**Hand-over after the visit: heavy six-axis robot arm**

The customer builds welding and handling cells and sells them through dealers. They need a floor-standing six-axis industrial arm to lift body panels, castings and spot-welding guns. Volume is 1,500 a year. It is a middle-priced product: cost matters, but a stopped line costs the user more.

What it must do:
- Carry 185 kg, with the centre of mass 300 mm in front of the tool flange, at a reach of 2.8 m to the wrist centre.
- Move at 80°/s or more on the three main axes and 100°/s or more on the wrist axes.
- Turn at least 150° each way on its base and roll the wrist at least 250° each way.
- Return to a taught point within 0.1 mm.
- Bring power, signals and air to the tool.

Where it stands:
- Nothing that turns may reach more than 750 mm behind the turning axis with the arm upright, because cells stand back to back.
- Complete with tool services and pedestal top plate, no more than 1,800 kg.
- Water, dust and weld spatter: IP67.
- Supply is 400 V three-phase from the customer's own control cabinet. Mean draw is 2.7 kW on the usual handling cycle.

What it must fit:
- Base: eight M24 bolts on an 800 mm circle, 7.5° to each side of the diagonals.
- Tool side: ISO 9409-1-160-11-M12.

Safety and service:
- It must hold its load when power fails, keep its position count, and let staff free each axis by hand.
- A runaway into the end of the base turn must not damage the main structure.
- Dealers' fitters must be able to change any motor on site with hand tools and a hoist.

Our works is a foundry with a machine shop and gear cutting. It cannot grind gear teeth after hardening, and it cannot fine-bore large bearing seats to size.

# The design

## What 185 kg asks of each joint

The tool weighs 185 × 9.81 = 1,815 N. Its centre lies 200 + 300 = 500 mm from the wrist centre, so the wrist must hold 1,815 × 0.5 = 907 N m. About the elbow the lever is √(1,892.5² + 200²) = 1,903 mm, or 3,450 N m. The arm's own weight adds about 2,000 N m there (estimate).

The links are 320 mm from the turning axis to the shoulder, 1,075 mm to the elbow, then 200 mm up and 1,392.5 mm forward to the wrist centre. With the lower arm at its 85° limit the reach is 320 + 1,075 sin 85° + 1,407 = 2,798 mm.

## Holding up the shoulder, and driving the wrist

| Choice | Option | Result |
|---|---|---|
| Shoulder | Drive alone | About 13.6 kN m, nearly twice the chosen reducer's 7.0 |
| | Counterweight | With the arm upright it hangs below the shoulder, which is 780 mm up, so its lever stays under 0.7 m: 7,600 / (9.81 × 0.7) = 1,110 kg, which breaks the mass limit |
| | **Spring balancer** | Takes 7.6 kN m at full forward lean |
| Axis 5 | Motor at the elbow, long shaft | 907 / 4.15 = 218 N m twists a 30 mm shaft, 1.3 m long, by 2.6°. That is 0.6° at the joint, and the shaft takes the middle of the cable way |
| | **Motor in the wrist** | Short gear train, hollow arm free for cables |

The balancer swings on trunnions 369 mm behind the turning axis, which keeps it inside the tail limit, and pulls a pin 250 mm from the shoulder axis. Upright, the pull passes only 17 mm from that axis, so it hardly disturbs the arm. At 85° forward the lever is 244 mm: 31 kN × 0.244 = 7.6 kN m. Leaning backward, the pull changes side and helps again. The drive works hardest at about 45° forward, where the load beyond the elbow keeps its 5.5 kN m and the other 8.1 shrink with the lean: 5.5 + 8.1 × sin 45° − 22 × 0.218 = 6.4 kN m (estimate). Four nested springs of 22, 19, 16 and 14 mm wire fit one barrel.

## Six drives against their loads

| Axis | Steady load, N m | Motor × ratio, N m | Joint rated / peak, N m | Rated speed |
|---|---|---|---|---|
| 1 | none from weight | 36 × 4.08 × 41 = 6,020 | 5,400 / 13,500 | 100°/s |
| 2 | 6,400 after balancing, at 45° of lean (estimate) | 36 × 201 = 7,240 | 6,100 / 15,300 | 90°/s |
| 3 | about 5,500 (estimate) | 36 × 201 = 7,240 | 5,400 / 12,200 | 90°/s |
| 4 | 907 from the tool | 17 × 77.7 = 1,320 | 1,206 / 2,400 | 170°/s |
| 5 | 907 from the tool | 17 × 84.1 = 1,430 | 1,206 / 2,400 | 120°/s |
| 6 | none with the load on its axis | 6 × 121 = 726 | 600 / 1,500 | 190°/s |

Axes 1, 2, 3 and 6 use bought cycloidal reducers whose own bearings carry the joint. The one under the frame is rated for 20 kN m of tipping, against about 15 (estimate). Axis 6 could hold the full load 330 mm off its axis: 600 / 1,815.

## Tight gears without tooth grinding

Axes 4 and 5 use spur trains. Their teeth are hobbed, then case-hardened. Unground flanks need play, so the last mesh of each train is closed at assembly: the pinion shaft's bearings sit in sleeves bored 0.2 mm off centre, which are turned until the mesh is tight. This should leave 0.7 minutes of arc at axis 4 and 1.8 at axis 5.

The tilting head hangs in an open fork. Taper bearings there would thrust against the cheeks, so its trunnions run in deep groove ball bearings.

## Iron where stiffness counts

The extender is a tube 196 mm across with a 12 mm wall. An estimated 3.2 kN m at its rear gives 3.2 × 10⁶ / 3.0 × 10⁵ = 11 MPa, so stiffness governs and not strength. The lower arm is a box with 12 mm walls, screwed to the shoulder reducer by 21 M16 on a 300 mm circle.

| Pieces | Material | Process and what it asks |
|---|---|---|
| Base, frame, arms, housings, balancer barrel | Ductile iron | Sand cast on cores; 3 mm stock on machined faces; bearing seats ground |
| Nine kinds of cover | Aluminium A356 | Gravity die cast; 3° draft or more, 1.5 mm stock on the rim |
| Gears and gear shafts | 16MnCr5 | Turned, hobbed, case-hardened; seats ground |
| Trunnions, crank pin, piston rod, tool flange | 42CrMo4 | Turned; journals ground |
| Balancer springs | Spring steel | Coiled, ends ground, shot-peened |
| Connector box, brackets, shelf | Mild steel S235 | Laser cut and bent; the box welded |
| Pedestal plate, 750 × 750 × 50 mm | Mild steel S235 | Flame cut, drilled, tapped |
| Stop pin | Mild steel S235 | Turned |
| Cable funnel | PA6 | Injection moulded |
| Gaskets | NBR | Die cut |

At 1,500 a year, patterns and metal dies should pay for themselves. The sheet pieces need no press tools.

## A pin that bends first

A pin under the frame meets a lug on the base at 285 mm radius. The stalled drive presses with 13,500 / 0.285 = 47 kN. The pin is 40 mm across and soft. The lug's sides slope by 2°, so the lug first bears near the pin's tip and bends it that far at about 30 kN. It then bears 54 mm below the frame, where the pin yields fully at 40³/6 × 235 / 54 = 46 kN: a hard stall already sets it. A 60° bend takes about 2.6 kJ, while a full-speed crash brings some 6.3 kJ (estimate).

## Cables through turning joints

The harness rises through an 80 mm tube in axis 1. It passes a sealed bay with the measuring board, battery and brake-release buttons, then runs through axis 2 and makes a free loop beside axis 3. Five clamps hold it. The cables for motors 5 and 6 enter the hollow upper arm from behind, where roll only twists them. Tool lines share the tube in axis 1, then climb separately to a shelf with a junction box and valves.

## Building and servicing it

1. Join reducer 1, frame, cable tube and base, and set them on the pedestal plate.
2. Fit the shoulder reducer and motors 1 and 2, draw the harness in through base and frame, and hang the lower arm.
3. Close the balancer under a press, and tighten its cover screws until their hexagons shear off. Three jack screws hold its rod out while the eye is pinned.
4. Add the arm housing, extender and wrist. Housing and wrist are built and set on the bench.
5. Draw the harness on through both arms, then fit boards, covers and tool lines.

Four screws hold each motor. Motors 1 to 5 come off once the link is propped, the oil drained, and the covers and cables in the way moved aside. Motor 6 comes out through the rear of the tilting head, with its cover off and the head tilted to about 90°.

## Check against the brief

| Target | Verdict |
|---|---|
| 185 kg at 300 mm | Short on paper, and to be tested. The wrist has 1,206 − 907 = 299 N m left for its head's own weight. The shoulder estimate lies 5 % above its rating and the elbow estimate 2 %, though far below peak. Before release the shoulder needs stronger balancer springs or a larger motor, and the elbow a larger reducer or a lighter upper arm |
| 2.8 m reach | Met: 2,798 mm, 2.8 m as rated |
| Speeds | Met: 90°/s against 80 and 120°/s against 100 on the slowest axes |
| Turn, roll | Met at the joints: ±170°, ±300°; buffers at the stop may bring the turn down to ±150°. How far the tool hose follows the roll is to be tested |
| 0.1 mm repeatability | Missed if the load changes flank: at axis 5, 1.8′ over 500 mm, to the load's centre, is 0.26 mm. Axis 4 adds 0.7′ over 500 mm, or 0.10 mm. The customer's controller must therefore be set to bring both axes to each point from one side; whether that holds 0.1 mm is to be tested |
| Tool services | Met for handling: 24 V power, bus and air. Welding current and cooling water have no line, so a spot-welding gun can be carried but not run. Does the customer want both lines, at more cost and mass? |
| 750 mm tail | Met: about 650 mm, at the balancer's rear corner |
| 1,800 kg | Met: 1,585 kg (estimate) |
| IP67 | To be tested. The hollow arm is open and holds only sheathed cables |
| 400 V; 2.7 kW mean | Supply met; draw to be tested |
| Base and tool patterns | Met: eight M24 on 800 mm, 7.5° off the diagonals; eleven M12 and a 12 mm pin hole on 160 mm |
| Holding without power | Met: at shoulder and elbow the brakes give 45 × 201 = 9,050 N m against 6,400 and 5,500; 22 × 77.7 = 1,710 at axis 4 and 22 × 84.1 = 1,850 at axis 5 stand against 907 and the head's weight |
| Position count, hand release | A 7.2 V battery of 17 Ah feeds the count; how long it lasts must be worked out from the measuring board's draw. Release met: the six buttons free the axes while the cabinet's 24 V supply is live. For a power cut a 24 V battery of 2 Ah comes with each arm, to be kept charged beside the cell. Staff lock off the cabinet's main switch, so that returning power can't reach the open plug, then pull the cabinet's power plug off the base and put on the battery's, which feeds only the brake board. The six brakes together draw 4 A at most, so it frees them all for 2 / 4 = 0.5 h. A freed axis sinks under its load, so the arm must be propped or slung first |
| Runaway | Missed on paper; the pin alone looks short of energy, by 6.3 − 2.6 = 3.7 kJ, and by more while the drive still pushes. Crush buffers on both sides of the lug must yield in its place: within the 20° of turn to spare, 99 mm at the pin, they press with at least 6,300 / 0.099 + 47,000 = 111,000 N. This pin bends from about 30 kN, so a stronger one is needed, with socket and lug to match; all their sizes are to be worked out |
| Motor change on site | To be tested; motors 3 and 5 come out past the harness. Spare motors must come with their pinions, which are pressed in on the bench |
| 1,500 a year, middle price | Not costed; castings, reducers and motors are to be priced before release |
| Own works | Teeth met: none is ground. Large bearing seats, up to 180 mm, are ground instead of fine-bored; whether the works can grind them to size must be settled, or they go outside |

Other weak spots: the lower arm presses the tool lines aside when the elbow bends back beyond about −130°, so these need another way round it, and opening the balancer needs a press with 20 kN and 400 mm of stroke. Once its rod is unpinned the springs bear on the cover, and a fitter who undid the cover screws by hand would be struck by both. The cover's eight M12 screws are therefore of the shear-off kind, which leaves no hold for a key; dealers change the balancer whole. The crush buffers for the base turn, and the stronger pin, socket and lug that go with them, are not drawn yet, and the arm can't be released without them.

design.py (build123d, millimetres) builds the pieces and their assembly, and ends with product, the parts list, where each made piece names the folder of its shop programs. Its other words: bodies: what moves as one, the first standing still; joins: how the copies of a body hold; joints: a tree, each at 0 in the pose drawn; loops: pins that close a linkage; couples: gears, screws, belts and cables; springs: their two ends; cables: drawn only; order: each copy with the way it comes from, and how far; show: about six seconds of the product at work; stands: false if it is held, hung or bolted down; mounted: what a wall, door or bench holds; yearly: how many are made in a year; spec: the ratings, loads, sizes and flows of such a product; turn: leaves its place by turning; drives: what moves each axis; tools: tool points with their payload; tolerances: datums, sizes and fits that matter, by piece. Part 1 of 5:

FILE: design.py
"""Each link is drawn in its own frame: x forward, y to the left, z up, with the lower arm upright and the upper arm level."""

import math
from functools import cache
from typing import NamedTuple

from build123d import *


# ---------------------------------------------------------------- skeleton
SHOULDER_X, SHOULDER_Z = 320, 780
LOWER_ARM = 1075
ARM_Y, ARM_Z = 11, 200  # axis 4 from the elbow
UPPER_ARM = 1392.5
FLANGE_REACH = 200
PEDESTAL_PLATE = 50  # the top of the pedestal, which takes the anchor bolts
TURN, LEAN, BEND, ROLL, TILT = 114, -62, 68, 180, 84

IN_FRAME = Pos(0, 0, PEDESTAL_PLATE)
IN_BASE = IN_FRAME * Rot(0, 0, -TURN)
IN_LOWER = IN_FRAME * Pos(SHOULDER_X, 0, SHOULDER_Z) * Rot(0, LEAN, 0)
IN_HOUSING = IN_LOWER * Pos(0, 0, LOWER_ARM) * Rot(0, BEND, 0)
IN_SHAFT = IN_HOUSING * Pos(0, ARM_Y, ARM_Z)
IN_WRIST = IN_SHAFT * Pos(UPPER_ARM, 0, 0)
IN_TILT = IN_WRIST * Rot(0, TILT, 0)
IN_FLANGE = IN_TILT * Pos(FLANGE_REACH, 0, 0) * Rot(0, 90, 0)

# ---------------------------------------------------------------- shop standards
STOCK = 3  # on cast iron faces that are machined
COVER_STOCK, COVER_DRAFT = 1.5, 3  # of die castings
LEAD = 0.8  # lead-in chamfer of bores and shaft ends
PRESS, SHRINK, HEAVY_SHRINK = 0.03, 0.06, 0.09  # interference of made press fits, and of wheels that go on hot
SLIDE, LARGE_SLIDE = 0.04, 0.15  # play of spigots, taken off the shaft
BEARING_PRESS, LIGHT_PRESS = 0.02, 0.01  # interference of bearing rings: m5 on shafts, N7 in housings; k5 on small shafts
PITCH = {3: 0.5, 4: 0.7, 5: 0.8, 6: 1, 8: 1.25, 10: 1.5, 12: 1.75, 16: 2, 20: 2.5, 24: 3}
TAP_DRILL = {3: 2.5, 4: 3.3, 5: 4.2, 6: 5, 8: 6.8, 10: 8.5, 12: 10.2, 16: 14, 20: 17.5, 24: 21}
CLEARANCE = {3: 3.4, 4: 4.5, 5: 5.5, 6: 6.6, 8: 9, 10: 11, 12: 13.5, 16: 17.5}
CAP_HEAD = {3: (5.5, 2.5), 4: (7, 3), 5: (8.5, 4), 6: (10, 5), 8: (13, 6), 10: (16, 8), 12: (18, 10), 16: (24, 14)}  # ISO 4762: head, key
BEND_RADIUS = {3: 4, 4: 5.5}  # by the sheet's thickness
CLAMP_HOLE = 8.5  # holes by which a casting is screwed to the machine's table
FINE_PITCH = 1.5  # oil plugs M20 and cable glands M16
PLUG, PLUG_LENGTH, GLAND = 20, 14, 16
GRIND_STOCK = 0.4  # on pads that no cutter reaches

X, Y, Z = Vector(1, 0, 0), Vector(0, 1, 0), Vector(0, 0, 1)


# ---------------------------------------------------------------- sketches and features
def polar(r, degrees):
    return r * math.cos(math.radians(degrees)), r * math.sin(math.radians(degrees))


def dial(r, degrees):
    """x and z of a place whose angle counts from straight up toward the front."""
    return polar(r, 90 - degrees)


def spaced(count, first=0.0):
    return [first + 360 * k / count for k in range(count)]


def way_to(start, end):
    """The angle at which one place lies in the plane of another."""
    x, y, _ = (start.inverse() * end).position
    return math.degrees(math.atan2(y, x))


def corner_angle(a, b, opposite):
    return math.degrees(math.acos((a**2 + b**2 - opposite**2) / (2 * a * b)))


def spot(at, up, x=None):
    """A place on a face: its z points out of the work."""
    return Plane(Vector(at), x or (Y if abs(up.X) > 0.9 else X), up).location


def circle_of(centre, r, angles):
    return [centre * Pos(*polar(r, a)) for a in angles]


def joined(arcs):
    """A face bounded by arcs (start, middle, end) and the lines between them."""
    edges = []
    for (a, mid, b), following in zip(arcs, arcs[1:] + arcs[:1]):
        if (a - b).length > 1e-6:
            edges.append(Edge.make_three_point_arc(a, mid, b))
        if (b - following[0]).length > 1e-6:
            edges.append(Edge.make_line(b, following[0]))
    return Face(Wire(edges))


def outline(corners, inset=0.0):
    """A polygon of corners (x, y) or (x, y, radius), moved in by inset."""
    points = [Vector(*c[:2]) for c in corners]
    hand = math.copysign(1, sum(a.cross(b).Z for a, b in zip(points, points[1:] + points[:1])))
    arcs = []
    for k, p in enumerate(points):
        u, v = (p - points[k - 1]).normalized(), (points[(k + 1) % len(points)] - p).normalized()
        turn = math.atan2(u.cross(v).Z, u.dot(v))
        inward = (Z.cross(u) + Z.cross(v)).normalized() * hand
        p = p + inward * (inset / math.cos(turn / 2))
        side = math.copysign(1, turn * hand)
        r = max(corners[k][2] - inset * side, 1.5) if len(corners[k]) > 2 else 0
        leg = r * math.tan(abs(turn) / 2)
        arcs.append((p - u * leg, p + inward * (side * r * (1 / math.cos(turn / 2) - 1)), p + v * leg))
    return joined(arcs)


def belt(circles, inset=0.0):
    """The outline that wraps circles (x, y, radius) anticlockwise; a negative radius is a hollow."""
    normals = []
    for a, b in zip(circles, circles[1:] + circles[:1]):
        run = Vector(b[0] - a[0], b[1] - a[1])
        normals.append(math.atan2(run.Y, run.X) - math.acos((a[2] - b[2]) / run.length))
    arcs = []
    for k, (x, y, r) in enumerate(circles):
        sweep = (normals[k] - normals[k - 1]) % math.copysign(2 * math.pi, r)
        arcs.append([Vector(x, y) + Vector(*polar(r - inset, math.degrees(normals[k - 1] + sweep * f))) for f in (0, 0.5, 1)])
    return joined(arcs)


def oblong(x0, x1, y0, y1, r=0):
    return [(x, y, r)[: 3 if r else 2] for x, y in ((x0, y0), (x1, y0), (x1, y1), (x0, y1))]


def octagon(side, corner, r):
    a, b = side / 2, side / 2 - corner
    return [(x, y, r) for x, y in ((a, -b), (a, b), (b, a), (-b, a), (-a, b), (-a, -b), (-b, -a), (b, -a))]


def strip(path, thick):
    """The section of a bent sheet: the path runs along one face, and the metal lies to its left."""
    points, r, near, far = [Vector(*p) for p in path], BEND_RADIUS[thick], [], []
    runs = [(b - a).normalized() for a, b in zip(points, points[1:])]
    for p, u, v in zip(points, runs[:1] + runs, runs + runs[-1:]):
        turn = math.atan2(u.cross(v).Z, u.dot(v))
        q = p + (Z.cross(u) + Z.cross(v)).normalized() * (thick / math.cos(turn / 2))
        radii = [(r + thick,), (r,)] if turn > 0 else [(r,), (r + thick,)] if turn else [(), ()]
        near.append((p.X, p.Y, *radii[0]))
        far.append((q.X, q.Y, *radii[1]))
    return outline(near + far[::-1])


def disc(x, y, r):
    return Pos(x, y) * Face(Wire.make_circle(r))


def sector(r0, r1, first, last, corner=7):
    """Part of a ring, between two angles of the dial."""
    turns = (last, (first + last) / 2, first)
    face = joined([[Vector(*dial(r1, a)) for a in turns], [Vector(*dial(r0, a)) for a in turns[::-1]]])
    return face.fillet_2d(corner, face.vertices())


def level(axis, at):
    """The sketch plane across an axis: (y, z) across X, (x, z) across Y, (x, y) across Z."""
    return Plane.YZ.offset(at) if axis == X else Plane.XZ.offset(-at) if axis == Y else Plane.XY.offset(at)


def pad(sketch, axis, start, end, draft=0, edge=0, foot=0):
    """A sketch extruded from start to end with draft, its far edge and its foot rounded."""
    face, way = level(axis, start) * sketch, axis * (end - start)
    face = face if face.normal_at().dot(way) > 0 else -face
    solid = Solid.extrude_taper(face, way, draft) if draft else Solid.extrude(face, way)
    for r, at in ((edge, end), (foot, start)):
        if r:
            solid = solid.fillet(r, [e for e in solid.edges() if all(abs((e @ t).dot(axis) - at) < 1e-3 for t in (0, 0.5, 1))])
    return solid


def lofted(axis, sections, ruled=True):
    """A loft through sections (place along the axis, sketch)."""
    return Solid.make_loft([(level(axis, at) * sketch).outer_wire() for at, sketch in sections], ruled)


def spun(corners, at=Location()):
    """A profile of corners (r, z) or (r, z, radius), revolved about the z of a place."""
    return at * Solid.revolve(Plane.XZ * outline(corners), 360, Axis.Z)


def tube(outer, inner, z0, z1, at=Location()):
    return spun(oblong(inner / 2, outer / 2, z0, z1), at)


def boss(at, d, below, above, edge=3):
    """A round cast boss with draft."""
    return spun([(0, -below), (d / 2 + 0.05 * (below + above), -below), (d / 2, above, edge), (0, above)], at)


def block(x0, x1, y0, y1, z0, z1):
    return pad(outline(oblong(x0, x1, y0, y1)), Z, z0, z1)


def cut(*tools):
    add(list(tools), mode=Mode.SUBTRACT)


# ---------------------------------------------------------------- machined features
class Cut(NamedTuple):
    """A faced ring, a bore or a ground pad; at lies on the finished face or mouth, inner is the ring's inside diameter, or the bore's as cast."""

    kind: str
    at: Location
    d: float
    inner: float = 0
    depth: float = 0
    lead: float = 0

    def solid(self):
        r = self.d / 2
        if self.kind == "bore":
            mouth = [(r, -self.lead), (r + self.lead, 0)] if self.lead else [(r, 0)]
            return spun([(0, -self.depth), (r, -self.depth), *mouth, (0, 0)], self.at)
        if self.kind == "grind":
            return self.at * block(-r, r, -r, r, 0, GRIND_STOCK + 0.5)
        return tube(self.d, self.inner, 0, 2 * STOCK, self.at)


def facing(at, d, inner=0):
    return Cut("face", at, d, inner)


def boring(at, d, depth, cast=0, lead=LEAD):
    return Cut("bore", at, d, cast or d - 2 * STOCK, depth, lead)


def grinding(at, d):
    return Cut("grind", at, d)


class Rim(NamedTuple):
    """A sealing face round an outline, which shape(inset) gives: it is milled from one inset to another."""

    shape: object
    axis: Vector
    at: float
    way: int
    insets: tuple
    boss: float = 0  # across a boss in the middle, which stands above the face

    def solid(self):
        face = self.shape(self.insets[0])
        return pad(face - disc(0, 0, self.boss / 2) if self.boss else face, self.axis, self.at, self.at + self.way * 2 * STOCK)


class End(NamedTuple):
    """One end of a casting as it is turned: corners (diameter, depth) outside and inside, all within the diameter clear."""

    at: Location
    clear: float
    outside: list = []
    inside: list = []

    def solid(self):
        outside, inside = ([(d / 2, -depth) for d, depth in side] for side in (self.outside, self.inside))
        rim = [(self.clear / 2, outside[-1][1]), *outside[::-1]] if outside else [(self.clear / 2, 0)]
        bore = [*inside, (0, inside[-1][1])] if inside else [(0, 0)]
        return spun([(0, 3 * STOCK), (self.clear / 2, 3 * STOCK), *rim, *bore], self.at)


def journal(bearing):
    return bearing[0] + (BEARING_PRESS if bearing[0] > 18 else LIGHT_PRESS)


def housed(bearing):
    return bearing[1] - BEARING_PRESS


def recess(d, depth):
    return [(d + 2 * LEAD, 0), (d, LEAD), (d, depth)]


def spigot(d, length):
    return [(d - LARGE_SLIDE - 2 * LEAD, 0), (d - LARGE_SLIDE, LEAD), (d - LARGE_SLIDE, length)]


class Drilled(NamedTuple):
    """A drilled hole, perhaps tapped, reamed or countersunk; depth is that of the full diameter."""

    at: Location
    d: float
    depth: float
    tap: float = 0
    thread: float = 0
    pitch: float = 0
    ream: bool = False
    sink: float = 0

    def solid(self):
        r, mouth = self.d / 2, (self.tap or self.d) / 2
        top = [(self.sink / 2, 0), (mouth, mouth - self.sink / 2)] if self.sink else [(mouth, 0)]
        thread = [(mouth, -self.thread), (r, -self.thread)] if self.tap else []
        return spun([(0, 0), *top, *thread, (r, -self.depth), (0, -self.depth - 0.3 * self.d)], self.at)


def tapped(at, size, thread, pitch=0):
    step = pitch or PITCH[size]
    return Drilled(at, size - pitch if pitch else TAP_DRILL[size], thread + math.ceil(2 * step), size, thread, pitch)


def plug_hole(at, wall):
    return tapped(at, PLUG, wall + 2 * FINE_PITCH + 1, FINE_PITCH)


def clamp_hole(at, depth):
    return Drilled(at, CLAMP_HOLE, depth)


def dowel_hole(at, d, depth):
    return Drilled(at, d, depth, ream=True)


def zero_mark(at, depth=8):
    """One of two reamed holes that stand in line when their axis is at zero, and take the calibration gauge"""
    return dowel_hole(at, 6, depth)


class Screws(NamedTuple):
    """A set of like screws, those from M10 up of class 12.9 unless the parts list says otherwise: each spot is the seat of a head, grip what they clamp."""

    size: int
    length: int
    grip: float
    spots: list

    def clear(self, start=0.0, sink=0):
        return [Drilled(s * Pos(0, 0, -start), CLEARANCE[self.size], self.grip - start + 1, sink=sink) for s in self.spots]

    def tapped(self, through=0):
        reach = through + 2 * PITCH[self.size] + 1 if through else self.length - self.grip + 1.5 * PITCH[self.size]
        return [tapped(s * Pos(0, 0, -self.grip), self.size, math.ceil(reach)) for s in self.spots]

    def seen(self, place):
        return self._replace(spots=[place * s for s in self.spots])


def together(places, screws):
    return screws._replace(spots=[place * s for place in places for s in screws.spots])


def machine(*features):
    for group in features:
        cut(*[f.solid() for f in group])


FLIP = Rot(180, 0, 0)
HARNESS, HARNESS_LIFT = 44, 28  # the harness in its sleeve, and its height over the seat of a clamp; it runs along the seat's x
HARNESS_SCREWS = Screws(5, 12, 4, [Pos(0, y, 4) for y in (-36, 36)])


def harness_bosses(seats):
    return [boss(s * Pos(0, 0, -HARNESS_SCREWS.grip), 16, 24, 0, 1) for s in together(seats, HARNESS_SCREWS).spots]


# ---------------------------------------------------------------- motors: bought, with brake and resolver
class Motor(NamedTuple):
    """z runs from the flange face to the rear; the shaft is hollow, with a flat, and takes the pinion's shank."""

    side: float
    corner: float
    length: float
    flange: float
    pilot: float
    screw: int
    screw_length: int
    screw_at: float
    air_gap: float
    stack: float
    shaft: float
    socket: float
    cap: float

    @property
    def screws(self):
        return Screws(self.screw, self.screw_length, self.flange, circle_of(Pos(0, 0, self.flange), self.screw_at * math.sqrt(2), spaced(4, 45)))

    @property
    def cap_screws(self):
        places = [(x * (self.side / 2 - 7.5), y * (self.side / 2 - self.corner - 3)) for x in (1, -1) for y in (1, -1)]
        return Screws(5, 45, 35, [Pos(x, y, self.length + 35) for x, y in places])

    @property
    def glands(self):
        wall = Pos(0, -self.side / 2, self.length - COVER_STOCK) * Rot(-COVER_DRAFT, 0, 0)
        return [wall * spot((x, 0, self.cap / 2 - 1), -Y, Z) for x in LEAD_X]

    @property
    def terminal(self):  # beside the resolver
        return Pos(0, -self.shaft / 2 - 23, self.length)

    @property
    def plugs(self):
        return [self.terminal * Pos(x, 0, TERMINAL_HEIGHT) for x in LEAD_X]

    @property
    def bore(self):  # of the case, round the stator
        return self.side - 14

    @property
    def shield(self):  # where the rear bearing starts
        return self.flange + self.stack + 32

    @property
    def flat(self):  # from the shaft's axis
        return self.socket / 2 - round(self.socket / 12)


LARGE = Motor(172, 50, 195, 16, 130, 10, 35, 68, 105, 95, 40, 26, 45)
MEDIUM = Motor(124, 38, 215, 12, 60, 8, 25, 48, 68, 115, 30, 18, 42)
SMALL = Motor(96, 28, 150, 10, 60, 6, 20, 39, 52, 65, 20, 12, 0)
PILOT_LENGTH, SHAFT_END, SOCKET_DEPTH = 6, 12, 32
CORD, GROOVE_DEPTH = 3, 2.3  # O-rings in faces
MOTOR_BEARING = 12  # width
LEAD_X, TERMINAL_HEIGHT, PLUG_NOSE = (-11, 11), 10, 8  # the power lead and the resolver lead


def o_ring_groove(d, z):
    return tube(d + 8.4, d + 0.2, z - GROOVE_DEPTH, z + GROOVE_DEPTH)


def make_o_ring(d):
    return Solid.make_torus((d + CORD) / 2, CORD / 2)


@cache
def make_motor_case(m):
    seat, r = m.shaft * 0.85, m.bore / 2
    with BuildPart() as case:
        add(pad(outline(octagon(m.side, m.side / 16, 3)), Z, 0, m.flange))
        add(pad(outline(octagon(m.side, m.corner, 6)), Z, m.flange, m.length))
        add(spun([(0, 0), ((m.pilot - SLIDE) / 2, 0), ((m.pilot - SLIDE) / 2, 1 - PILOT_LENGTH), (m.pilot / 2 - 1, -PILOT_LENGTH), (0, -PILOT_LENGTH)]))
        front, rear = m.flange + 6, m.shield + MOTOR_BEARING + 2
        cut(spun([(0, -10), (m.shaft / 2 + 0.5, -10), (m.shaft / 2 + 0.5, front - MOTOR_BEARING), (seat, front - MOTOR_BEARING), (seat, front), (r, front), (r, m.shield),
                  (seat, m.shield), (seat, rear - 2), (seat - 3, rear - 2), (seat - 3, rear), (r - 9, rear), (r - 9, m.length), (0, m.length)]))
        cut(o_ring_groove(m.pilot + 6, 0))
        if m.cap:  # flutes along the corners, and the seams of the end shields
            flank = (m.side - m.corner) / math.sqrt(2)
            cut(*[Rot(0, 0, a) * block(flank - 1.5, flank + 1, v - 2, v + 2, front + 12, m.shield) for a in spaced(4, 45) for v in (-12, 0, 12)])
            cut(*[block(-m.side, m.side, -m.side, m.side, z, z + 1) - pad(outline(octagon(m.side, m.corner, 6), 0.8), Z, z, z + 1) for z in (front + 6, rear)])
        machine(m.screws.clear(), m.cap_screws.tapped() if m.cap else [])
    return case.part


@cache
def make_motor_stator(m):
    start, r, inner = m.flange + 19, m.bore / 2, m.air_gap / 2 + 0.5
    end = start + m.stack
    return spun([(inner, start), (inner + 3, start), (inner + 3, start - 11, 4), (r - 4, start - 11, 4), (r - 4, start), (r, start),
                 (r, end), (r - 4, end), (r - 4, end + 11, 4), (inner + 3, end + 11, 4), (inner + 3, end), (inner, end)])


@cache
def make_motor_rotor(m):
    r, start, brake = m.shaft / 2, m.flange + 19, m.shield + MOTOR_BEARING + 4
    with BuildPart() as rotor:
        add(spun([(0, -SHAFT_END), (r, -SHAFT_END), (r, m.flange + 6), (r + 2, m.flange + 6), (r + 2, start), (m.air_gap / 2, start), (m.air_gap / 2, start + m.stack), (r + 2, start + m.stack),
                  (r + 2, m.shield), (r, m.shield), (r, brake), (m.bore / 2 - 18, brake), (m.bore / 2 - 18, brake + 4), (r, brake + 4), (r, m.length), (r * 0.6, m.length), (r * 0.6, m.length + 16), (0, m.length + 16)]))
        cut(tube(m.socket, 0, -SHAFT_END, SOCKET_DEPTH - SHAFT_END) & block(-50, m.flat, -50, 50, -50, 50))
    return rotor.part


@cache
def make_motor_bearing(m):
    return tube(m.shaft * 1.7, m.shaft + 0.06, 0, MOTOR_BEARING)


@cache
def make_motor_brake(m):
    """Coil body and armature; the springs press the armature on the rotor's disc."""
    start, r = m.shield + MOTOR_BEARING + 2, m.bore / 2 - 9
    return spun([(r - 7, start), (r, start), (r, m.length), (m.shaft / 2 + 2, m.length), (m.shaft / 2 + 2, start + 6.3), (r - 7, start + 6.3)])


@cache
def make_motor_resolver(m):
    return spun([(m.shaft / 2 + 2, m.length), (m.shaft / 2 + 13, m.length), (m.shaft / 2 + 13, m.length + 16), (m.shaft * 0.3 + 0.4, m.length + 16), (m.shaft * 0.3 + 0.4, m.length + 2), (m.shaft / 2 + 2, m.length + 2)])


def plug_nose(which, tight=0.0):
    """A corner is cut off, on the other side for the resolver's plug; the socket grips it by tight on each side."""
    side, a, b = 1 - 2 * which, 8 + tight, 6 + tight
    return pad(outline([(side * x, y) for x, y in ((-a, -b), (a, -b), (a, b - 4), (a - 4, b), (-a, b))]), Z, 0, -PLUG_NOSE)


@cache
def make_motor_terminal():
    with BuildPart() as terminal:
        add(pad(outline(oblong(-23, 23, -9, 9, 2)), Z, 0, TERMINAL_HEIGHT))
        cut(*[Pos(x, 0, TERMINAL_HEIGHT) * plug_nose(which) for which, x in enumerate(LEAD_X)])
    return terminal.part


@cache
def make_motor_plug(which):
    with BuildPart() as plug:
        add(pad(outline(oblong(-10, 10, -8, 8, 2)), Z, 0, 19))
        add(plug_nose(which, PRESS))
    return plug.part


def motor_bearings(m):
    return [Pos(0, 0, m.flange + 6 - MOTOR_BEARING), Pos(0, 0, m.shield)]


# ---------------------------------------------------------------- reducers: bought cycloidal units, teeth and needles left out
class Reducer(NamedTuple):
    """z runs from the carrier's output face to the input side. Sizes across are radii."""

    ratio: int
    flange: float
    body: float
    bore: float
    nose_z: float
    flange_z: tuple
    length: float
    bearing_z: float
    bearing: float
    spigot: float
    pinion: float
    crank: float
    case_screws: Screws
    carrier_screws: Screws
    pin_way: float

    @property
    def pins(self):
        """The seats of the diamond pins that clock the case and the carrier, each between two screws."""
        case, carrier = (math.hypot(s.spots[0].position.X, s.spots[0].position.Y) for s in (self.case_screws, self.carrier_screws))
        return Pos(-case, 0, self.flange_z[1]), Rot(0, 0, self.pin_way) * Pos(carrier, 0) * FLIP

    def pin_hole(self, which, at):
        """In the link that is screwed to the case (0) or the carrier (1)."""
        return pin_seat(at * self.pins[which] * FLIP)

    @property
    def discs(self):
        """Where the two discs start."""
        start, end = self.bearing_z + self.bearing + 1, self.length - self.bearing - 5
        thick = (end - start - 1) / 2
        return start, end - thick, thick


def pin_seat(at):
    return dowel_hole(at, DIAMOND_PIN[0], DIAMOND_PIN[2])


def from_output(size, length, grip, z, r, angles):
    """Screws that go in from the output side, their heads at z."""
    return Screws(size, length, grip, [s * FLIP for s in circle_of(Pos(0, 0, z), r, angles)])


DIAMOND_PIN = (8, 22, 12)  # across, long, and sunk
ELBOW_CLUSTERS = [90 + side * a for side in (1, -1) for a in (90, 104, 118, 132, 146, 160)]
ELBOW_INNER = [90 + side * a for side in (1, -1) for a in (82, 98, 114, 130)]
REDUCER_1 = Reducer(41, 197, 164, 154, 4, (27, 65), 85, 16, 20, 80, 58, 104, from_output(12, 60, 38, 27, 182, spaced(16, 11.25)), from_output(16, 55, 35, -35, 122, spaced(18, 10)), 180)
REDUCER_2 = Reducer(201, 218, 185, 172, 12, (55, 80), 150, 42, 20, 100, 17, 86, from_output(12, 45, 25, 55, 205, spaced(32, 5.625)), from_output(16, 60, 34, -34, 150, spaced(21, 90)), 270)
REDUCER_3 = Reducer(201, 172, 142, 132, 8, (20, 40), 100, 33, 13, 70, 14, 66, from_output(12, 40, 20, 20, 159, spaced(24, 7.5)),
                    Screws(12, 45, 25, from_output(12, 45, 25, -25, 118, ELBOW_CLUSTERS).spots + from_output(12, 45, 25, -25, 95, ELBOW_INNER).spots), 90)
REDUCER_6 = Reducer(121, 99, 77, 71, 5, (22, 40), 78, 22, 9, 40, 7, 35, from_output(8, 30, 18, 22, 91, spaced(16, 11.25)), from_output(8, 25, 11.5, -11.5, 61, spaced(12, 15)), 0)
SPIGOT_LENGTH, CRANK_GEAR, ECCENTRIC = 6, 10, 1.2
ADAPTER = 108  # reducer 6 has a flange of its own for the motor, this far from its output face
SLEEVE_BORE, SLEEVE_FLANGE, SLEEVE_TOP = 101, 156, 111  # the hollow input of reducer 1
CENTRE_WHEEL_SCREWS = Screws(8, 30, 20, circle_of(Pos(0, 0, SLEEVE_TOP + 20), 68, spaced(6)))
CABLE_TUBE_RING, OIL_PORT, OIL_PORT_RING, OIL_PORT_X = 119, 8, 10, 124  # O-rings under reducer 1, and the port by which its oil is drained
CABLE_TUBE_SCREWS = from_output(6, 20, 8, -SPIGOT_LENGTH - 8, 67, spaced(4, 45))


def reducer_posts(r, play=0.0):
    return [tube(r.bore * (0.3 if r is REDUCER_1 else 0.42) + play, 0, r.bearing_z, r.length - 2, s) for s in circle_of(Location(), r.crank * (1 if r is REDUCER_1 else 1.15), spaced(3, 60))]


def reducer_cranks(r):
    return circle_of(Location(), r.crank, spaced(3))


def make_reducer_case(r):
    (z0, z1), first, last = r.flange_z, r.bearing_z + r.bearing, r.length - r.bearing - 4
    nose = r.flange if r is REDUCER_1 else r.body + 1
    with BuildPart() as case:
        add(spun([(r.bore, r.nose_z), (nose - 1, r.nose_z), (nose, r.nose_z + 1), *([] if nose == r.flange else [(nose, z0), (r.flange, z0)]), (r.flange, z1), (r.body, z1), (r.body, r.length - 1), (r.body - 1, r.length),
                  (r.bore, r.length), (r.bore, last), (r.bore - 4, last), (r.bore - 4, first), (r.bore, first)]))
        if r is REDUCER_1:  # the screw heads hang in scallops
            cut(*[Rot(0, 0, a) * pad(belt([(182, 0, 13), (215, 0, 24)]), Z, 0, z0) for a in spaced(16, 11.25)])
        if r is REDUCER_6:
            add(spun([(r.bore - 4, r.length), (r.body - 2, r.length), (r.body - 2, ADAPTER), (SMALL.pilot / 2, ADAPTER), (SMALL.pilot / 2, ADAPTER - 17), (r.bore - 4, ADAPTER - 17)]))
            machine(SMALL.screws.seen(Pos(0, 0, ADAPTER)).tapped())
        cut(o_ring_groove(2 * r.body + 3, z1))
        machine(r.case_screws.clear(), [pin_seat(r.pins[0])])
    return case.part


def make_reducer_carrier(r):
    seat, first, last = r.bore - r.bearing, r.bearing_z + r.bearing, r.length - r.bearing - 4
    hollow = r.pinion + 0.5 if r is REDUCER_1 else 0
    with BuildPart() as carrier:
        add(spun([(hollow, -SPIGOT_LENGTH), (r.spigot - 1, -SPIGOT_LENGTH), (r.spigot, 1 - SPIGOT_LENGTH), (r.spigot, 0), (r.bore - 1, 0), (r.bore - 1, r.bearing_z - 1), (seat + 3, r.bearing_z - 1),
                  (seat + 3, r.bearing_z), (seat, r.bearing_z), (seat, first), (hollow, first)]))
        add(spun([(r.pinion + 2, last), (seat, last), (seat, r.length - 4), (seat + 3, r.length - 4), (seat + 3, r.length), (r.pinion + 2, r.length)]))
        add(reducer_posts(r))
        cut(*[tube(r.bore * 0.2, 0, first - 8, r.length, s) for s in reducer_cranks(r)])
        machine(r.carrier_screws.tapped(), [pin_seat(r.pins[1])])
        if r is REDUCER_1:  # groove for the collar of the hollow input
            cut(tube(2 * r.pinion + 8.2, 0, 9.95, 16.05))
            cut(o_ring_groove(CABLE_TUBE_RING, -SPIGOT_LENGTH), tube(OIL_PORT_RING + 2 * CORD - 0.2, 0, 0, GROOVE_DEPTH, Pos(OIL_PORT_X, 0)), tube(OIL_PORT, 0, 0, first, Pos(OIL_PORT_X, 0)))
            machine(CABLE_TUBE_SCREWS.tapped())
    return carrier.part


def make_reducer_bearing(r):
    return tube(2 * r.bore, 2 * (r.bore - r.bearing) + 0.1, 0, r.bearing - 0.05)


def reducer_bearings(r):
    return [Pos(0, 0, r.bearing_z + 0.05), Pos(0, 0, r.length - r.bearing - 4)]


def make_reducer_disc(r, which):
    """A cycloid disc, without its lobes; the two lie off centre to opposite sides."""
    start, thick, off = r.discs[which], r.discs[2], Pos(ECCENTRIC * (1 - 2 * which), 0)
    with BuildPart() as wheel:
        add(tube(2 * (r.bore - 4.3 - ECCENTRIC), 2 * r.pinion + 6, start, start + thick, off))
        cut(*reducer_posts(r, 6), *[tube(r.bore * 0.28, 0, 0, r.length, off * s) for s in reducer_cranks(r)])
    return wheel.part


def make_reducer_crank(r):
    """A crankshaft with its two cams and its spur wheel."""
    with BuildPart() as crank:
        add(tube(r.bore * 0.2, 0, r.bearing_z + r.bearing - 8, r.length + 2))
        add([tube(r.bore * 0.28, 0, r.discs[k], r.discs[k] + r.discs[2], Pos(ECCENTRIC * (1 - 2 * k), 0)) for k in (0, 1)])
        add(tube(2 * (r.crank - r.pinion) - 0.6, 0, r.length + 2, r.length + 2 + CRANK_GEAR))
    return crank.part


def make_input_gear(r, m, face):
    """The reducer's input pinion, whose shank plugs into the motor; face: where the motor's flange lies."""
    with BuildPart() as pinion:
        add(tube(2 * r.pinion, 0, r.length + 1, face - SHAFT_END))
        add(tube(m.socket + LIGHT_PRESS, 0, face - SHAFT_END, face - SHAFT_END + SOCKET_DEPTH - 2) & block(-50, m.flat, -50, 50, 0, 999))
    return pinion.part


def make_input_sleeve():
    r, inner, journal_end = REDUCER_1.pinion, SLEEVE_BORE / 2, REDUCER_1.bearing_z + REDUCER_1.bearing
    with BuildPart() as sleeve:
        add(spun([(inner, 10), (r + 4, 10), (r + 4, 16), (r + 0.45, 16), (r + 0.45, journal_end), (r, journal_end), (r, SLEEVE_TOP - 12), (SLEEVE_FLANGE / 2, SLEEVE_TOP - 12), (SLEEVE_FLANGE / 2, SLEEVE_TOP),
                  (55, SLEEVE_TOP), (55, SLEEVE_TOP + 8), (inner, SLEEVE_TOP + 8)]))
        machine(CENTRE_WHEEL_SCREWS.tapped(through=12))
    return sleeve.part


# ---------------------------------------------------------------- spur gears
class Gear(NamedTuple):
    module: float
    teeth: int
    shift: float
    thinning: float

    @property
    def pitch(self):
        return self.module * self.teeth / 2

    @property
    def tip(self):
        return self.pitch + self.module * (1 + self.shift)

    @property
    def root(self):
        return self.tip - 2.25 * self.module


# Thinning of the teeth. The last mesh of axes 4 and 5 is set tight by eccentric sleeves, which leaves 0.7 and 1.8 minutes of arc at the joints.
COARSE, FINE, SET = 0.1, 0.05, 0.005
PINION_1, WHEEL_1 = Gear(3, 26, 0, COARSE), Gear(3, 106, 0, COARSE)
PINION_4, WHEEL_4A = Gear(1.5, 14, 0.4, FINE), Gear(1.5, 136, -0.4, FINE)
PINION_4A, WHEEL_4 = Gear(2.5, 14, 0.4, SET), Gear(2.5, 112, -0.4, SET)
PINION_5, WHEEL_5B = PINION_4, Gear(1.5, 64, -0.4, FINE)
PINION_5B, WHEEL_5A = Gear(2.5, 14, 0.4, FINE), Gear(2.5, 62, -0.4, FINE)
PINION_5A, WHEEL_5 = Gear(4, 13, 0.4, SET), Gear(4, 54, -0.4, SET)
SET_BEARING, SET_SLEEVE, SET_OFFSET, SET_NOTCH = (25, 47, 15), (47, 52, 15), 0.2, (4, 1.5)  # bearings and sleeves of the two shafts that are set
SHIM = 0.5  # chosen at assembly, to preload a pair of taper bearings


def sleeve_axis(shaft, way):
    """The axis of a shaft's sleeves; at the middle of their range it lies square to the way of the mesh."""
    return shaft * Rot(0, 0, way + 90) * Pos(SET_OFFSET, 0)


def toothed(g):
    """The outline of a gear with 20 degree involute teeth, one of them on +x."""
    alpha = math.radians(20)
    base = g.pitch * math.cos(alpha)
    half = (math.pi / 2 + 2 * g.shift * math.tan(alpha) - g.thinning / g.module) / g.teeth + math.tan(alpha) - alpha
    first = max(base, g.root)
    radii = [first + (g.tip - first) * f for f in (0, 0.12, 0.35, 0.65, 1)]
    flank = [(r, math.degrees(half - math.tan(math.acos(base / r)) + math.acos(base / r))) for r in radii]
    edges = []
    for a in spaced(g.teeth):
        up, down = ([Vector(*polar(r, a + side * w)) for r, w in flank] for side in (-1, 1))
        foot = [Vector(*polar(g.root, a + w)) for w in (-flank[0][1], flank[0][1], 360 / g.teeth - flank[0][1])]
        edges += [Edge.make_spline(up), Edge.make_line(up[-1], down[-1]), Edge.make_spline(down[::-1]), Edge.make_line(foot[1], foot[2])]
        if base > g.root:
            edges += [Edge.make_line(foot[0], up[0]), Edge.make_line(down[0], foot[1])]
    return Face(Wire(edges))


def in_mesh(wheel, turned, toward, pinion):
    """How far a pinion is turned whose axis lies toward that angle from a wheel that is turned so far."""
    return toward + 180 + 180 / pinion.teeth - (turned - toward) * wheel.teeth / pinion.teeth


class Turned(NamedTuple):
    """A round piece about z: its outside and its bore as corners (diameter, z), both with rising z."""

    outside: list
    inside: list = []

    def solid(self):
        (_, z0), (_, z1) = self.outside[0], self.outside[-1]
        return spun([(d / 2, z) for d, z in self.outside + (self.inside or [(0, z0), (0, z1)])[::-1]])


def steps(start, *lands, lead=LEAD):
    """Corners of a stepped outside: lands (diameter, the z at which it ends), both ends chamfered."""
    corners = []
    for d, end in lands:
        corners += [(d, start), (d, end)]
        start = end
    (d0, z0), (d1, z1) = corners[0], corners[-1]
    return [(d0 - 2 * lead, z0), (d0, z0 + abs(lead)), *corners[1:-1], (d1, z1 - abs(lead)), (d1 - 2 * lead, z1)]


def bores(start, *lands):
    return steps(start, *lands, lead=-LEAD)


def cut_teeth(g, z0, z1):
    cut(tube(2 * g.tip + 2, 0, z0, z1) - pad(toothed(g), Z, z0, z1))


class Key(NamedTuple):
    """A parallel key to DIN 6885 on the +x side of a seat: form A, or form B with its corners rounded."""

    seat: float
    width: float
    height: float
    sunk: float
    z0: float
    z1: float
    corner: float = 0

    @property
    def radius(self):
        return self.corner or self.width / 2

    def solid(self, top=None):
        r = self.width / 2
        sketch = outline(oblong(-r, r, self.z0, self.z1, self.corner)) if self.corner else belt([(0, self.z0 + r, r), (0, self.z1 - r, r)])
        return pad(sketch, X, self.seat / 2 - self.sunk, top or self.seat / 2 - self.sunk + self.height)

    @property
    def ends(self):
        """Where the flanks end, on the middle of the seat's floor."""
        return [Vector(self.seat / 2 - self.sunk, 0, z) for z in (self.z0 + self.radius, self.z1 - self.radius)]

    @property
    def hub_depth(self):
        return self.seat / 2 - self.sunk + self.height + 0.3

    def keyway(self):
        return block(0, self.hub_depth, -self.width / 2, self.width / 2, -999, 999)


# ---------------------------------------------------------------- standard parts
def hexagon(across):
    return outline([polar(across / math.sqrt(3), a) for a in spaced(6)])


@cache
def make_cap_screw(size, length):
    """ISO 4762."""
    head, key = CAP_HEAD[size]
    with BuildPart() as screw:
        add(spun([(0, -length), (size / 2 - 0.5, -length), (size / 2, 0.5 - length), (size / 2, 0), (head / 2, 0), (head / 2, 0.9 * size), (head / 2 - 0.1 * size, size), (0, size)]))
        cut(pad(hexagon(key), Z, 0.45 * size, size))
    return screw.part


@cache
def make_sunk_screw(size, length):
    """ISO 10642."""
    with BuildPart() as screw:
        add(spun([(0, -length), (size / 2 - 0.5, -length), (size / 2, 0.5 - length), (size / 2, -0.62 * size), (1.12 * size, 0), (0, 0)]))
        cut(pad(hexagon(0.62 * size), Z, -0.44 * size, 0))
    return screw.part


@cache
def make_shear_screw(size, length):
    """As fitted: its hexagon has sheared off and left a smooth cone."""
    r = CAP_HEAD[size][0] / 2
    return spun([(0, -length), (size / 2 - 0.5, -length), (size / 2, 0.5 - length), (size / 2, 0), (r, 0), (r, 1), (0.35 * size, 0.6 * size), (0, 0.6 * size)])


@cache
def make_washer(bore, outer, thick):
    return tube(outer, bore, 0, thick)


@cache
def make_diamond_pin(d, length, sunk):
    """A dowel whose free end touches only across the line to the round one."""
    with BuildPart() as pin:
        add(make_dowel(d + BEARING_PRESS, sunk))
        add(tube(d / 2, 0, sunk, sunk + 1))
        add(Pos(0, 0, sunk + 1) * make_dowel(d, length - sunk - 1) & pad(outline([(0.36 * d, 0), (0, 0.72 * d), (-0.36 * d, 0), (0, -0.72 * d)]), Z, sunk, length + 1))
    return pin.part


def aimed(pins):
    """The place of the second pin, its x toward the first."""
    return spot(pins[1].position, Plane(pins[1]).z_dir, pins[0].position - pins[1].position)


def make_dowel(d, length):
    return Turned(steps(0, (d, length), lead=d / 10)).solid()


@cache
def make_bearing_ring(bore, outer, width, which):
    """The inner ring (0), or the outer ring with the rolling elements (1)."""
    race = bore + 0.32 * (outer - bore)
    if which:
        return Turned(steps(0, (outer, width), lead=0.6), [(race + 0.2, 0), (race + 0.2, width)]).solid()
    return Turned([(race, 0), (race, width)], steps(0, (bore, width), lead=-0.6)).solid()


@cache
def make_lip_seal(shaft, outer, width):
    r, R = shaft / 2, outer / 2
    return spun([(R, 0), (R, width), (r + 1, width), (r + 1, width * 0.6), (r - 0.2, width * 0.3), (r + 1.5, 1), (r + 3, 1), (r + 3, width - 2), (R - 2, width - 2), (R - 2, 0)])


@cache
def make_lock_nut(thread, outer, width):
    with BuildPart() as nut:
        add(spun([(thread / 2, 0), (outer / 2 - 4, 0), (outer / 2, 3), (outer / 2, width), (thread / 2, width)]))
        cut(*[Rot(0, 0, a) * block(outer * 0.46, outer, -outer / 22, outer / 22, 0, width) for a in spaced(4)])
    return nut.part


@cache
def make_oil_plug():
    """DIN 908 M20 x 1.5."""
    with BuildPart() as plug:
        add(spun([(0, -PLUG_LENGTH), (PLUG / 2, -PLUG_LENGTH), (PLUG / 2, 0), (12.5, 0), (12.5, 4, 1), (0, 4)]))
        cut(pad(hexagon(10), Z, -3, 4))
    return plug.part


@cache
def make_gland():
    with BuildPart() as gland:
        add(spun([(5.2, -7), (GLAND / 2, -7), (GLAND / 2, 0), (9.5, 0), (9.5, 20, 4), (5.2, 20)]))
        add(pad(hexagon(20), Z, 0, 5) - tube(10.4, 0, 0, 5))
    return gland.part


@cache
def make_damper(d, height):
    """A polyurethane buffer on an M8 stud."""
    return spun([(0, -10), (4, -10), (4, 0), (d / 2, 0), (d / 2, height, 2), (0, height)])


# ---------------------------------------------------------------- base
BASE_TOP, BOLT_CIRCLE = 235, 400
FOOT_UNDER, FOOT_TOP = 12, 55
STOP_LUG_TOP = 250  # it leaves the stop pin room to bend under the frame
FEET, SOLE = spaced(4, 45), oblong(362, 432, -84, 84, 20)
ANCHORS = circle_of(Pos(0, 0, FOOT_TOP - STOCK), BOLT_CIRCLE, [a + side * 7.5 for a in FEET for side in (-1, 1)])
ANCHOR_WASHER = (25, 44, 4)
JACK_HOLES = [Rot(0, 0, a) * Pos(u, v, FOOT_TOP) for a in FEET for u, v in ((472, 0), (447, 22))]
BASE_RIBS = [side * a for side in (1, -1) for a in range(30, 151, 15)]
BOX_FACE, BOX_OPENING_Z, BOX_SHEET, LUG = -372, 95, 4, 2
BOX_SCREWS = Screws(8, 16, BOX_SHEET, [spot((BOX_FACE - BOX_SHEET, y, BOX_OPENING_Z + z), -X) for y in (-92, 92) for z in (-24, 50)])
EARTH_LUG_AT = spot((BOX_FACE - BOX_SHEET, 92, BOX_OPENING_Z + 13), -X)  # on a patch left bare of paint
EARTH_SCREW = Screws(8, 20, BOX_SHEET + LUG, [EARTH_LUG_AT * Pos(0, 0, LUG)])
DRAIN = spot((210, 0, 217), X)
REDUCER_1_AT = Pos(0, 0, BASE_TOP)
BASE_PINS, BASE_PIN = circle_of(Location(), BOLT_CIRCLE, FEET[::2]), (20, 40, 20)  # they set the base on its pedestal
ZERO_1 = Pos(*polar(220, -67.5))
BASE_ZERO = ZERO_1 * Pos(0, 0, 208)


def base_notch(grow=0):
    """The bay at the front of the drum."""
    return lofted(Z, [(72 - grow, outline(oblong(238 - grow, 460, -58 - grow, 58 + grow, 14 + grow))), (215, outline(oblong(226 - grow, 460, -86 - grow, 86 + grow, 14 + grow)))])


@cache
def base_outer():
    with BuildPart() as base:
        add(spun([(0, FOOT_UNDER), (348, FOOT_UNDER), (338, 176, 14), (206, 200, 8), (203, BASE_TOP - 1, 2), (157, BASE_TOP - 1), (155, BASE_TOP + STOCK), (0, BASE_TOP + STOCK)]))
        rib = pad(outline(oblong(218, 330, -20, 20, 9)), Z, 165, 215, draft=4) & pad(outline([(200, 160), (340, 160), (340, 188), (200, 206)]), Y, -30, 30)
        add([Rot(0, 0, a) * rib for a in BASE_RIBS])
        cut(base_notch())
        for a in FEET:
            turn = Rot(0, 0, a)
            add(turn * pad(outline([(290, -101, 9), (408, -101, 20), (509, 0, 22), (408, 101, 20), (290, 101, 9)]), Z, FOOT_UNDER, FOOT_TOP, draft=2, edge=5))
            add(turn * pad(outline(SOLE), Z, FOOT_UNDER, -STOCK, draft=5))
            for side in (1, -1):
                add(turn * lofted(Z, [(z, outline(oblong(292, u, side * 88 - half, side * 88 + half, 7))) for z, u, half in ((40, 411, 11), (172, 346, 8.5), (183, 330, 7.5))]))
        add(pad(outline(oblong(-320, -252, -25, 25, 9)), Z, 170, STOP_LUG_TOP, draft=2, edge=4))  # stop lug of axis 1
        add(boss(DRAIN, 30, 14, 0, 1))
        add(boss(BASE_ZERO, 28, 16, 0, 2))
        add(pad(outline(oblong(-112, 112, BOX_OPENING_Z - 72, BOX_OPENING_Z + 72, 14)), X, -300, BOX_FACE))
    return base.part


@cache
def base_room():
    with BuildPart() as room:
        add(spun([(0, -25), (331, -25), (334, FOOT_UNDER), (324, 163, 10), (186, 188, 8), (184, BASE_TOP - 35 - STOCK, 3), (77, BASE_TOP - 35 - STOCK), (77, BASE_TOP + 25), (0, BASE_TOP + 25)]))
        cut(base_notch(14))
        cut(*[Rot(0, 0, a) * pad(outline([(190, 195), (190, 150, 20), (300, 30, 20), (340, 30), (340, 195)]), Y, -6, 6) for a in FEET])  # ribs
        add(pad(outline(oblong(-72, 72, BOX_OPENING_Z - 48, BOX_OPENING_Z + 48, 25)), X, -290, BOX_FACE - 25))
    return room.part


BASE_CUTS = [
    *[Rim(lambda inset, a=a: Rot(0, 0, a) * outline(SOLE, inset), Z, 0, -1, (-1, 37)) for a in FEET],
    facing(REDUCER_1_AT, 316, 150), boring(REDUCER_1_AT, 2 * REDUCER_1.spigot + SLIDE, 10),
    *[facing(s, 48) for s in ANCHORS], *[boring(s * Pos(0, 0, STOCK - FOOT_TOP) * FLIP, 30, FOOT_TOP + 0.5, 25, 0) for s in ANCHORS],
    facing(spot((0, 0, BASE_TOP - 35), -Z), 278, 212),
]
DRAIN_WAY = [Drilled(DRAIN, 10, DRAIN.position.X - OIL_PORT_X + 4), Drilled(REDUCER_1_AT * Pos(OIL_PORT_X, 0), OIL_PORT, BASE_TOP - DRAIN.position.Z)]
BASE_HOLES = [
    *REDUCER_1.carrier_screws.seen(REDUCER_1_AT).clear(), REDUCER_1.pin_hole(1, REDUCER_1_AT), *[dowel_hole(s * FLIP, BASE_PIN[0], BASE_PIN[2] + 2) for s in BASE_PINS], zero_mark(BASE_ZERO),
    *BOX_SCREWS.tapped(), *EARTH_SCREW.tapped(), *DRAIN_WAY, *[tapped(s, 10, FOOT_TOP - FOOT_UNDER + 4) for s in JACK_HOLES], tapped(DRAIN, PLUG, 14, FINE_PITCH),
]


def make_base():
    with BuildPart() as base:
        add(base_outer())
        cut(base_room())
        machine(BASE_CUTS[:6], BASE_CUTS[6:], BASE_HOLES)
    return base.part


# ---------------------------------------------------------------- frame
SHOULDER = Pos(SHOULDER_X, 0, SHOULDER_Z)
ON_SHOULDER = Pos(SHOULDER_X, SHOULDER_Z)
HUB_2_Y = -110  # where the lower arm meets reducer 2
FRAME_UNDER, FRAME_TOP, FRAME_SIDE = BASE_TOP + REDUCER_1.flange_z[1], 415, -28
REDUCER_2_AT = spot((0, HUB_2_Y, 0), Y)
MOTOR_1_WAY, MOTOR_1_Z, MOTOR_2_Y = 133, 446, 185
MOTOR_1_AT = Rot(0, 0, MOTOR_1_WAY) * Pos(PINION_1.pitch + WHEEL_1.pitch, 0, MOTOR_1_Z)
MOTOR_2_AT = spot((SHOULDER_X, MOTOR_2_Y, SHOULDER_Z), Y, -X)
TRUNNION_X, TRUNNION_Z, BALANCER_Y = -369, 652, -150
EAR_IN, EAR_OUT = 178, 231  # from the balancer's axis
TRUNNION_FLANGE, TRUNNION_BODY, TRUNNION_RECESS = 96, 60, 9
TRUNNIONS = [spot((TRUNNION_X, BALANCER_Y + side * EAR_OUT, TRUNNION_Z), Y * side) for side in (1, -1)]
TRUNNION_SCREWS = Screws(6, 20, TRUNNION_RECESS, circle_of(Location(), 39, spaced(3, 90)))
TUBE_SEAL, TUBE_SEAL_Z = (95, 120, 12), 396
TUBE_SEAL_AT = spot((0, 0, TUBE_SEAL_Z), -Z)
STOP_PIN_AT, STOP_PIN_D, STOP_PIN_SOCKET, STOP_PIN_STUB = spot((285, 0, FRAME_UNDER), -Z), 40, 45, 24
STOP_PIN_HOLE = tapped(STOP_PIN_AT * Pos(0, 0, -STOP_PIN_SOCKET - 2), 16, STOP_PIN_STUB + 2)
RIM_HOLES = [spot((SHOULDER_X + x, FRAME_SIDE, SHOULDER_Z + z), -Y) for x, z in (dial(244, a) for a in range(18, 124, 15))]
STOP_2 = (226, 262, -55, 130)  # radii of the lugs, and their faces on the dial
UPRIGHT = [(225, 490, 188), (330, 770, 224), (305, 785, 235), (-110, 620, -195), (45, 346, 42)]
EAR = [(TRUNNION_X, TRUNNION_Z, 58), (-378, 505, 32), (-312, 420, 30), (-277, 440, 28)]
CRADLE_ARM = [(320, -205, -62, -214, -158), (385, -300, -122, -298, -244), (450, -364, -205, -370, -320), (505, -396, -262, -379, -330)]
BOARD_BAY = [(128, 440, 22), (205, 385, 40), (265, 328, 22), (335, 378, 40), (434, 528, 22), (335, 598, 22), (128, 598, 22)]
BAY_Y = 147
# The bay's walls run on into the turntable and into the shoulder's hub, so that the upright's neck bends and twists as a box
BAY_FOOT, BAY_FOOT_Y = oblong(BOARD_BAY[0][0], 275, 337, 480, 10), 140
NECK, NECK_Y = [(108, 372, 12), (352, 372, 40), (496, 632, 30), (200, 780, 30), (108, 685, 30)], 64
BAY_SCREWS = Screws(6, 20, 9, [spot((x, BAY_Y + 9, z), Y) for x, z in ((141, 585), (328, 588), (418, 525), (328, 385), (267, 344), (138, 452))])
OVAL = [(203, 460, 58), (258, 445, 60)]  # the recess where the harness leaves the frame
BAY_INLET, BAY_INLET_AT, BAY_OUTLET, BAY_OUTLET_AT = 66, spot((130, 90, 525), X, Z), 52, spot((250, 29, 450), -Y, X)  # cable ways
FRAME_PLUGS = [*[spot((SHOULDER_X + x, 97, SHOULDER_Z + z), Y) for x, z in (dial(143, a) for a in (-3, 45))], spot((*polar(150, 78), 408), Z), spot((*polar(150, -20), 408), Z)]
SHOULDER_DRAIN = spot((SHOULDER_X, 97, SHOULDER_Z - 143), Y)
SIDE_PLATE_SCREWS = Screws(8, 20, 4, [spot((x, BALANCER_Y - EAR_OUT - 4, z), -Y) for x, z in ((-400, 567), (-352, 567), (-384, 503), (-336, 503))])
BRACKET_Y = 102
BRACKET_SCREWS = Screws(8, 20, 4, [spot((x, BRACKET_Y, z), Y) for x, z in ((150, 790), (112, 790), (125, 690))])
HARNESS_BRACKET_SCREWS = Screws(8, 20, 4, [spot((x, FRAME_SIDE - 4, 492), -Y) for x in (345, 372)])
ZERO_2 = dial(244, 25.5)
FRAME_CLAMPS = [spot((*polar(220, a), 358), Z) for a in (50, 90, -45, -85)]


def board_bay(inset=0):
    return outline(BOARD_BAY, inset)


def wedge(first, last):
    """All that lies between two bearings, seen from above."""
    return pad(outline([(0, 0), polar(400, first), polar(400, (first + last) / 2), polar(400, last)]), Z, 200, 500)

@cache
def frame_outer():
    ear_y = [(BALANCER_Y + side * EAR_IN, BALANCER_Y + side * EAR_OUT) for side in (1, -1)]
    with BuildPart() as frame:
        add(spun([(0, FRAME_UNDER - STOCK), (199, FRAME_UNDER - STOCK), (202, FRAME_UNDER + 2), (247, FRAME_UNDER + 2, 4), (243, 358, 7), (203, 358, 10), (148, 403, 40), (80, 410, 6), (78, FRAME_TOP), (0, FRAME_TOP)]))
        # upright with the shoulder's hub, rim and motor boss
        add(pad(belt(UPRIGHT), Y, FRAME_SIDE, 29, edge=12, foot=6))
        add(spun([(0, -30 - STOCK), (220, -30 - STOCK), (223, -20), (231, -20), (229, 50, 16), (179, 72, 18), (176, 95, 12), (0, 95)], spot(SHOULDER.position, Y)))
        add(pad(ON_SHOULDER * sector(200, 266, 12, 140), Y, FRAME_SIDE, 2, edge=5))
        add(pad(ON_SHOULDER * sector(200, 264, STOP_2[2] - 14, STOP_2[2] + 2), Y, FRAME_SIDE, 6))
        add([pad(ON_SHOULDER * sector(*STOP_2[:2], *span), Y, -10, -76, edge=4) for span in ((STOP_2[2] - 11, STOP_2[2]), (STOP_2[3], STOP_2[3] + 9))])
        add([boss(spot((SHOULDER_X + x, 0, SHOULDER_Z + z), Y), 34, 0, 72, 4) for x, z in (dial(207, a) for a in (0, 90))])
        add(pad(ON_SHOULDER * outline(octagon(186, 22, 14)), Y, 90, MOTOR_2_Y + STOCK, draft=2))
        add(pad(board_bay(), Y, 10, BAY_Y + STOCK))
        add([pad(outline(web), Y, 10, y, edge=6) for web, y in ((BAY_FOOT, BAY_FOOT_Y), (NECK, NECK_Y))])
        add([boss(s * Pos(0, 0, -4), 24, 70, 0) for s in BRACKET_SCREWS.spots])
        add(boss(STOP_PIN_AT, 72, 50, STOCK, 1))
        # pad of motor 1
        add(MOTOR_1_AT * pad(outline(oblong(-94, 94, -94, 94, 32)), Z, -78, STOCK, foot=6))
        add(boss(MOTOR_1_AT * FLIP, 114, -70, 122, 10))
        add(pad(outline([(-150, 120, 20), (-262, 140, 40), (-338, 15, 40), (-322, -32, 20), (-150, -32, 20)]), Z, 408, 438, edge=6, foot=6))
        # cradle of the balancer
        add([pad(belt(EAR), Y, *span, edge=7, foot=4) for span in ear_y])
        add(lofted(Z, [(z, outline(oblong(*sides, 12))) for z, *sides in CRADLE_ARM], ruled=False))
        add(pad(outline([(-140, 316, 5), (-256, 322, 30), (-348, 404, 10), (-328, 430, 10), (-240, 352, 30), (-140, 352, 5)]), Y, -268, 62))
        add([boss(s, 36, 22, 0, 2) for s in (*FRAME_PLUGS, SHOULDER_DRAIN)])
    return frame.part


@cache
def frame_room():
    with BuildPart() as room:
        add(pad(board_bay(16), Y, FRAME_SIDE + 14, BAY_Y + 25))
        cut(pad(belt(OVAL, -12), Y, -40, 30), spun([(0, 280), (240, 280), (240, 352), (200, 356), (146, 401), (0, 410)]), boss(STOP_PIN_AT, 68, 88, 0), tube(452, 0, -40, 46, spot(SHOULDER.position, Y)))
        cut(pad(belt([(s.position.X + reach, s.position.Z, 11) for s, reach in zip(HARNESS_BRACKET_SCREWS.spots, (0, 25))]), Y, FRAME_SIDE, FRAME_SIDE + 30))
        add(tube(STOP_PIN_D - 2 * STOCK, 0, -STOP_PIN_SOCKET - 2, 20, STOP_PIN_AT))
        add(pad(belt(OVAL), Y, -45, 18, draft=4, edge=12))
        add(tube(BAY_OUTLET, 0, -16, 24, BAY_OUTLET_AT))
        add(tube(BAY_INLET, 0, -25, 35, BAY_INLET_AT))
        add(spun([(0, 275), (161, 275), (161, 320), (171, 324), (171, 370, 8), (135, 388, 30), (72, TUBE_SEAL_Z - STOCK), (57, TUBE_SEAL_Z - STOCK), (57, FRAME_TOP + 110), (0, FRAME_TOP + 110)]))
        add(spun([(0, -108), (47, -108, 6), (47, -70), (76, -62, 8), (76, -30, 8), (62, -22), (62, 25), (0, 25)], MOTOR_1_AT))
        add(spun([(0, -55), (182, -55), (182, -6), (188, -2), (188, 44, 3), (165, 48, 3), (162, 79, 10), (80, 79, 8), (76, 150, 8), (62, 160), (62, MOTOR_2_Y + 25), (0, MOTOR_2_Y + 25)], spot(SHOULDER.position, Y)))
        add([spun([(206, 280), (233, 280), (232, 344, 5), (207, 344, 5)]) & wedge(*span) for span in ((32, 108), (262, 328))])
        add([tube(54, 0, -70, 20, s) for s in TRUNNIONS])
    return room.part


def motor_seat(m, at, pad_d):
    return [facing(at, pad_d, m.pilot - 10), boring(at, m.pilot, PILOT_LENGTH + 2)]


def reducer_seat(r, at, depth):
    """Face and pilot for a reducer's case."""
    seat = at * Pos(0, 0, r.flange_z[1]) * FLIP
    return [facing(seat, 2 * r.flange + 10, 2 * r.body - 10), boring(seat, 2 * r.body + SLIDE, depth)]


FRAME_CUTS = [
    *reducer_seat(REDUCER_1, REDUCER_1_AT, 24), facing(STOP_PIN_AT, 78, 30), boring(STOP_PIN_AT, STOP_PIN_D, STOP_PIN_SOCKET),
    facing(TUBE_SEAL_AT, 146, 110), boring(TUBE_SEAL_AT, *TUBE_SEAL[1:]), *motor_seat(LARGE, MOTOR_1_AT, 246),
    *reducer_seat(REDUCER_2, SHOULDER * REDUCER_2_AT, 28),
    *motor_seat(LARGE, MOTOR_2_AT, 240), Rim(board_bay, Y, BAY_Y, 1, (-4, 22)),
    *[c for s in TRUNNIONS for c in (boring(s, TRUNNION_FLANGE + 1, TRUNNION_RECESS, 54, 0), boring(s * Pos(0, 0, -TRUNNION_RECESS), TRUNNION_BODY, EAR_OUT - EAR_IN - TRUNNION_RECESS + 1))],
]
FRAME_HOLES = [
    REDUCER_1.pin_hole(0, REDUCER_1_AT), REDUCER_2.pin_hole(0, SHOULDER * REDUCER_2_AT), *HARNESS_BRACKET_SCREWS.tapped(),
    zero_mark(ZERO_1 * Pos(0, 0, 358), 16), zero_mark(SHOULDER * spot((ZERO_2[0], FRAME_SIDE, ZERO_2[1]), -Y), 32),
    *REDUCER_1.case_screws.seen(REDUCER_1_AT).tapped(), *REDUCER_2.case_screws.seen(SHOULDER * REDUCER_2_AT).tapped(), *LARGE.screws.seen(MOTOR_1_AT).tapped(), *LARGE.screws.seen(MOTOR_2_AT).tapped(),
    *[h for s in TRUNNIONS for h in TRUNNION_SCREWS.seen(s).tapped()], *BAY_SCREWS.tapped(), *SIDE_PLATE_SCREWS.tapped(), *BRACKET_SCREWS.tapped(), STOP_PIN_HOLE,
    *[tapped(s, 10, 34) for s in RIM_HOLES], *[plug_hole(s, 33) for s in (*FRAME_PLUGS, SHOULDER_DRAIN)], *[clamp_hole(s, 20) for s in FRAME_CLAMPS],
]


def make_frame():
    with BuildPart() as frame:
        add(frame_outer())
        cut(frame_room())
        machine(FRAME_CUTS, FRAME_HOLES)
    return frame.part


# ---------------------------------------------------------------- lower arm
ELBOW = Pos(0, 0, LOWER_ARM)
HUB_3_Y = -205  # where the lower arm meets reducer 3
REDUCER_3_AT = spot((0, HUB_3_Y, 0), Y)
ARM_WALL, ARM_OUTSIDE = 12, -362
ARM_SIDE = [(0, 0, 186), (-350, 330, 600), (0, LOWER_ARM, 180), (-45, 1020, 160), (-400, 300, -300)]
ARM_TIERS = [(-100, 3), (-200, 0), (-300, 4), (-316, 12), (ARM_OUTSIDE, 62)]  # y, and how far the side lies in
ARM_INSIDE = [(-117, -300), (-117, 240), (-168, 760), (-168, 1400)]  # the face toward the frame: y, z
CRANK, CRANK_WAY = 250, 257  # the balancer's pin
CRANK_X, CRANK_Z = dial(CRANK, CRANK_WAY)
FORK_GAP, FORK_WIDTH, CRANK_PIN = 36, 76, 45
OUTER_BOSSES = [(68, 560), (-88, 555), (-78, 900), (42, 905)]
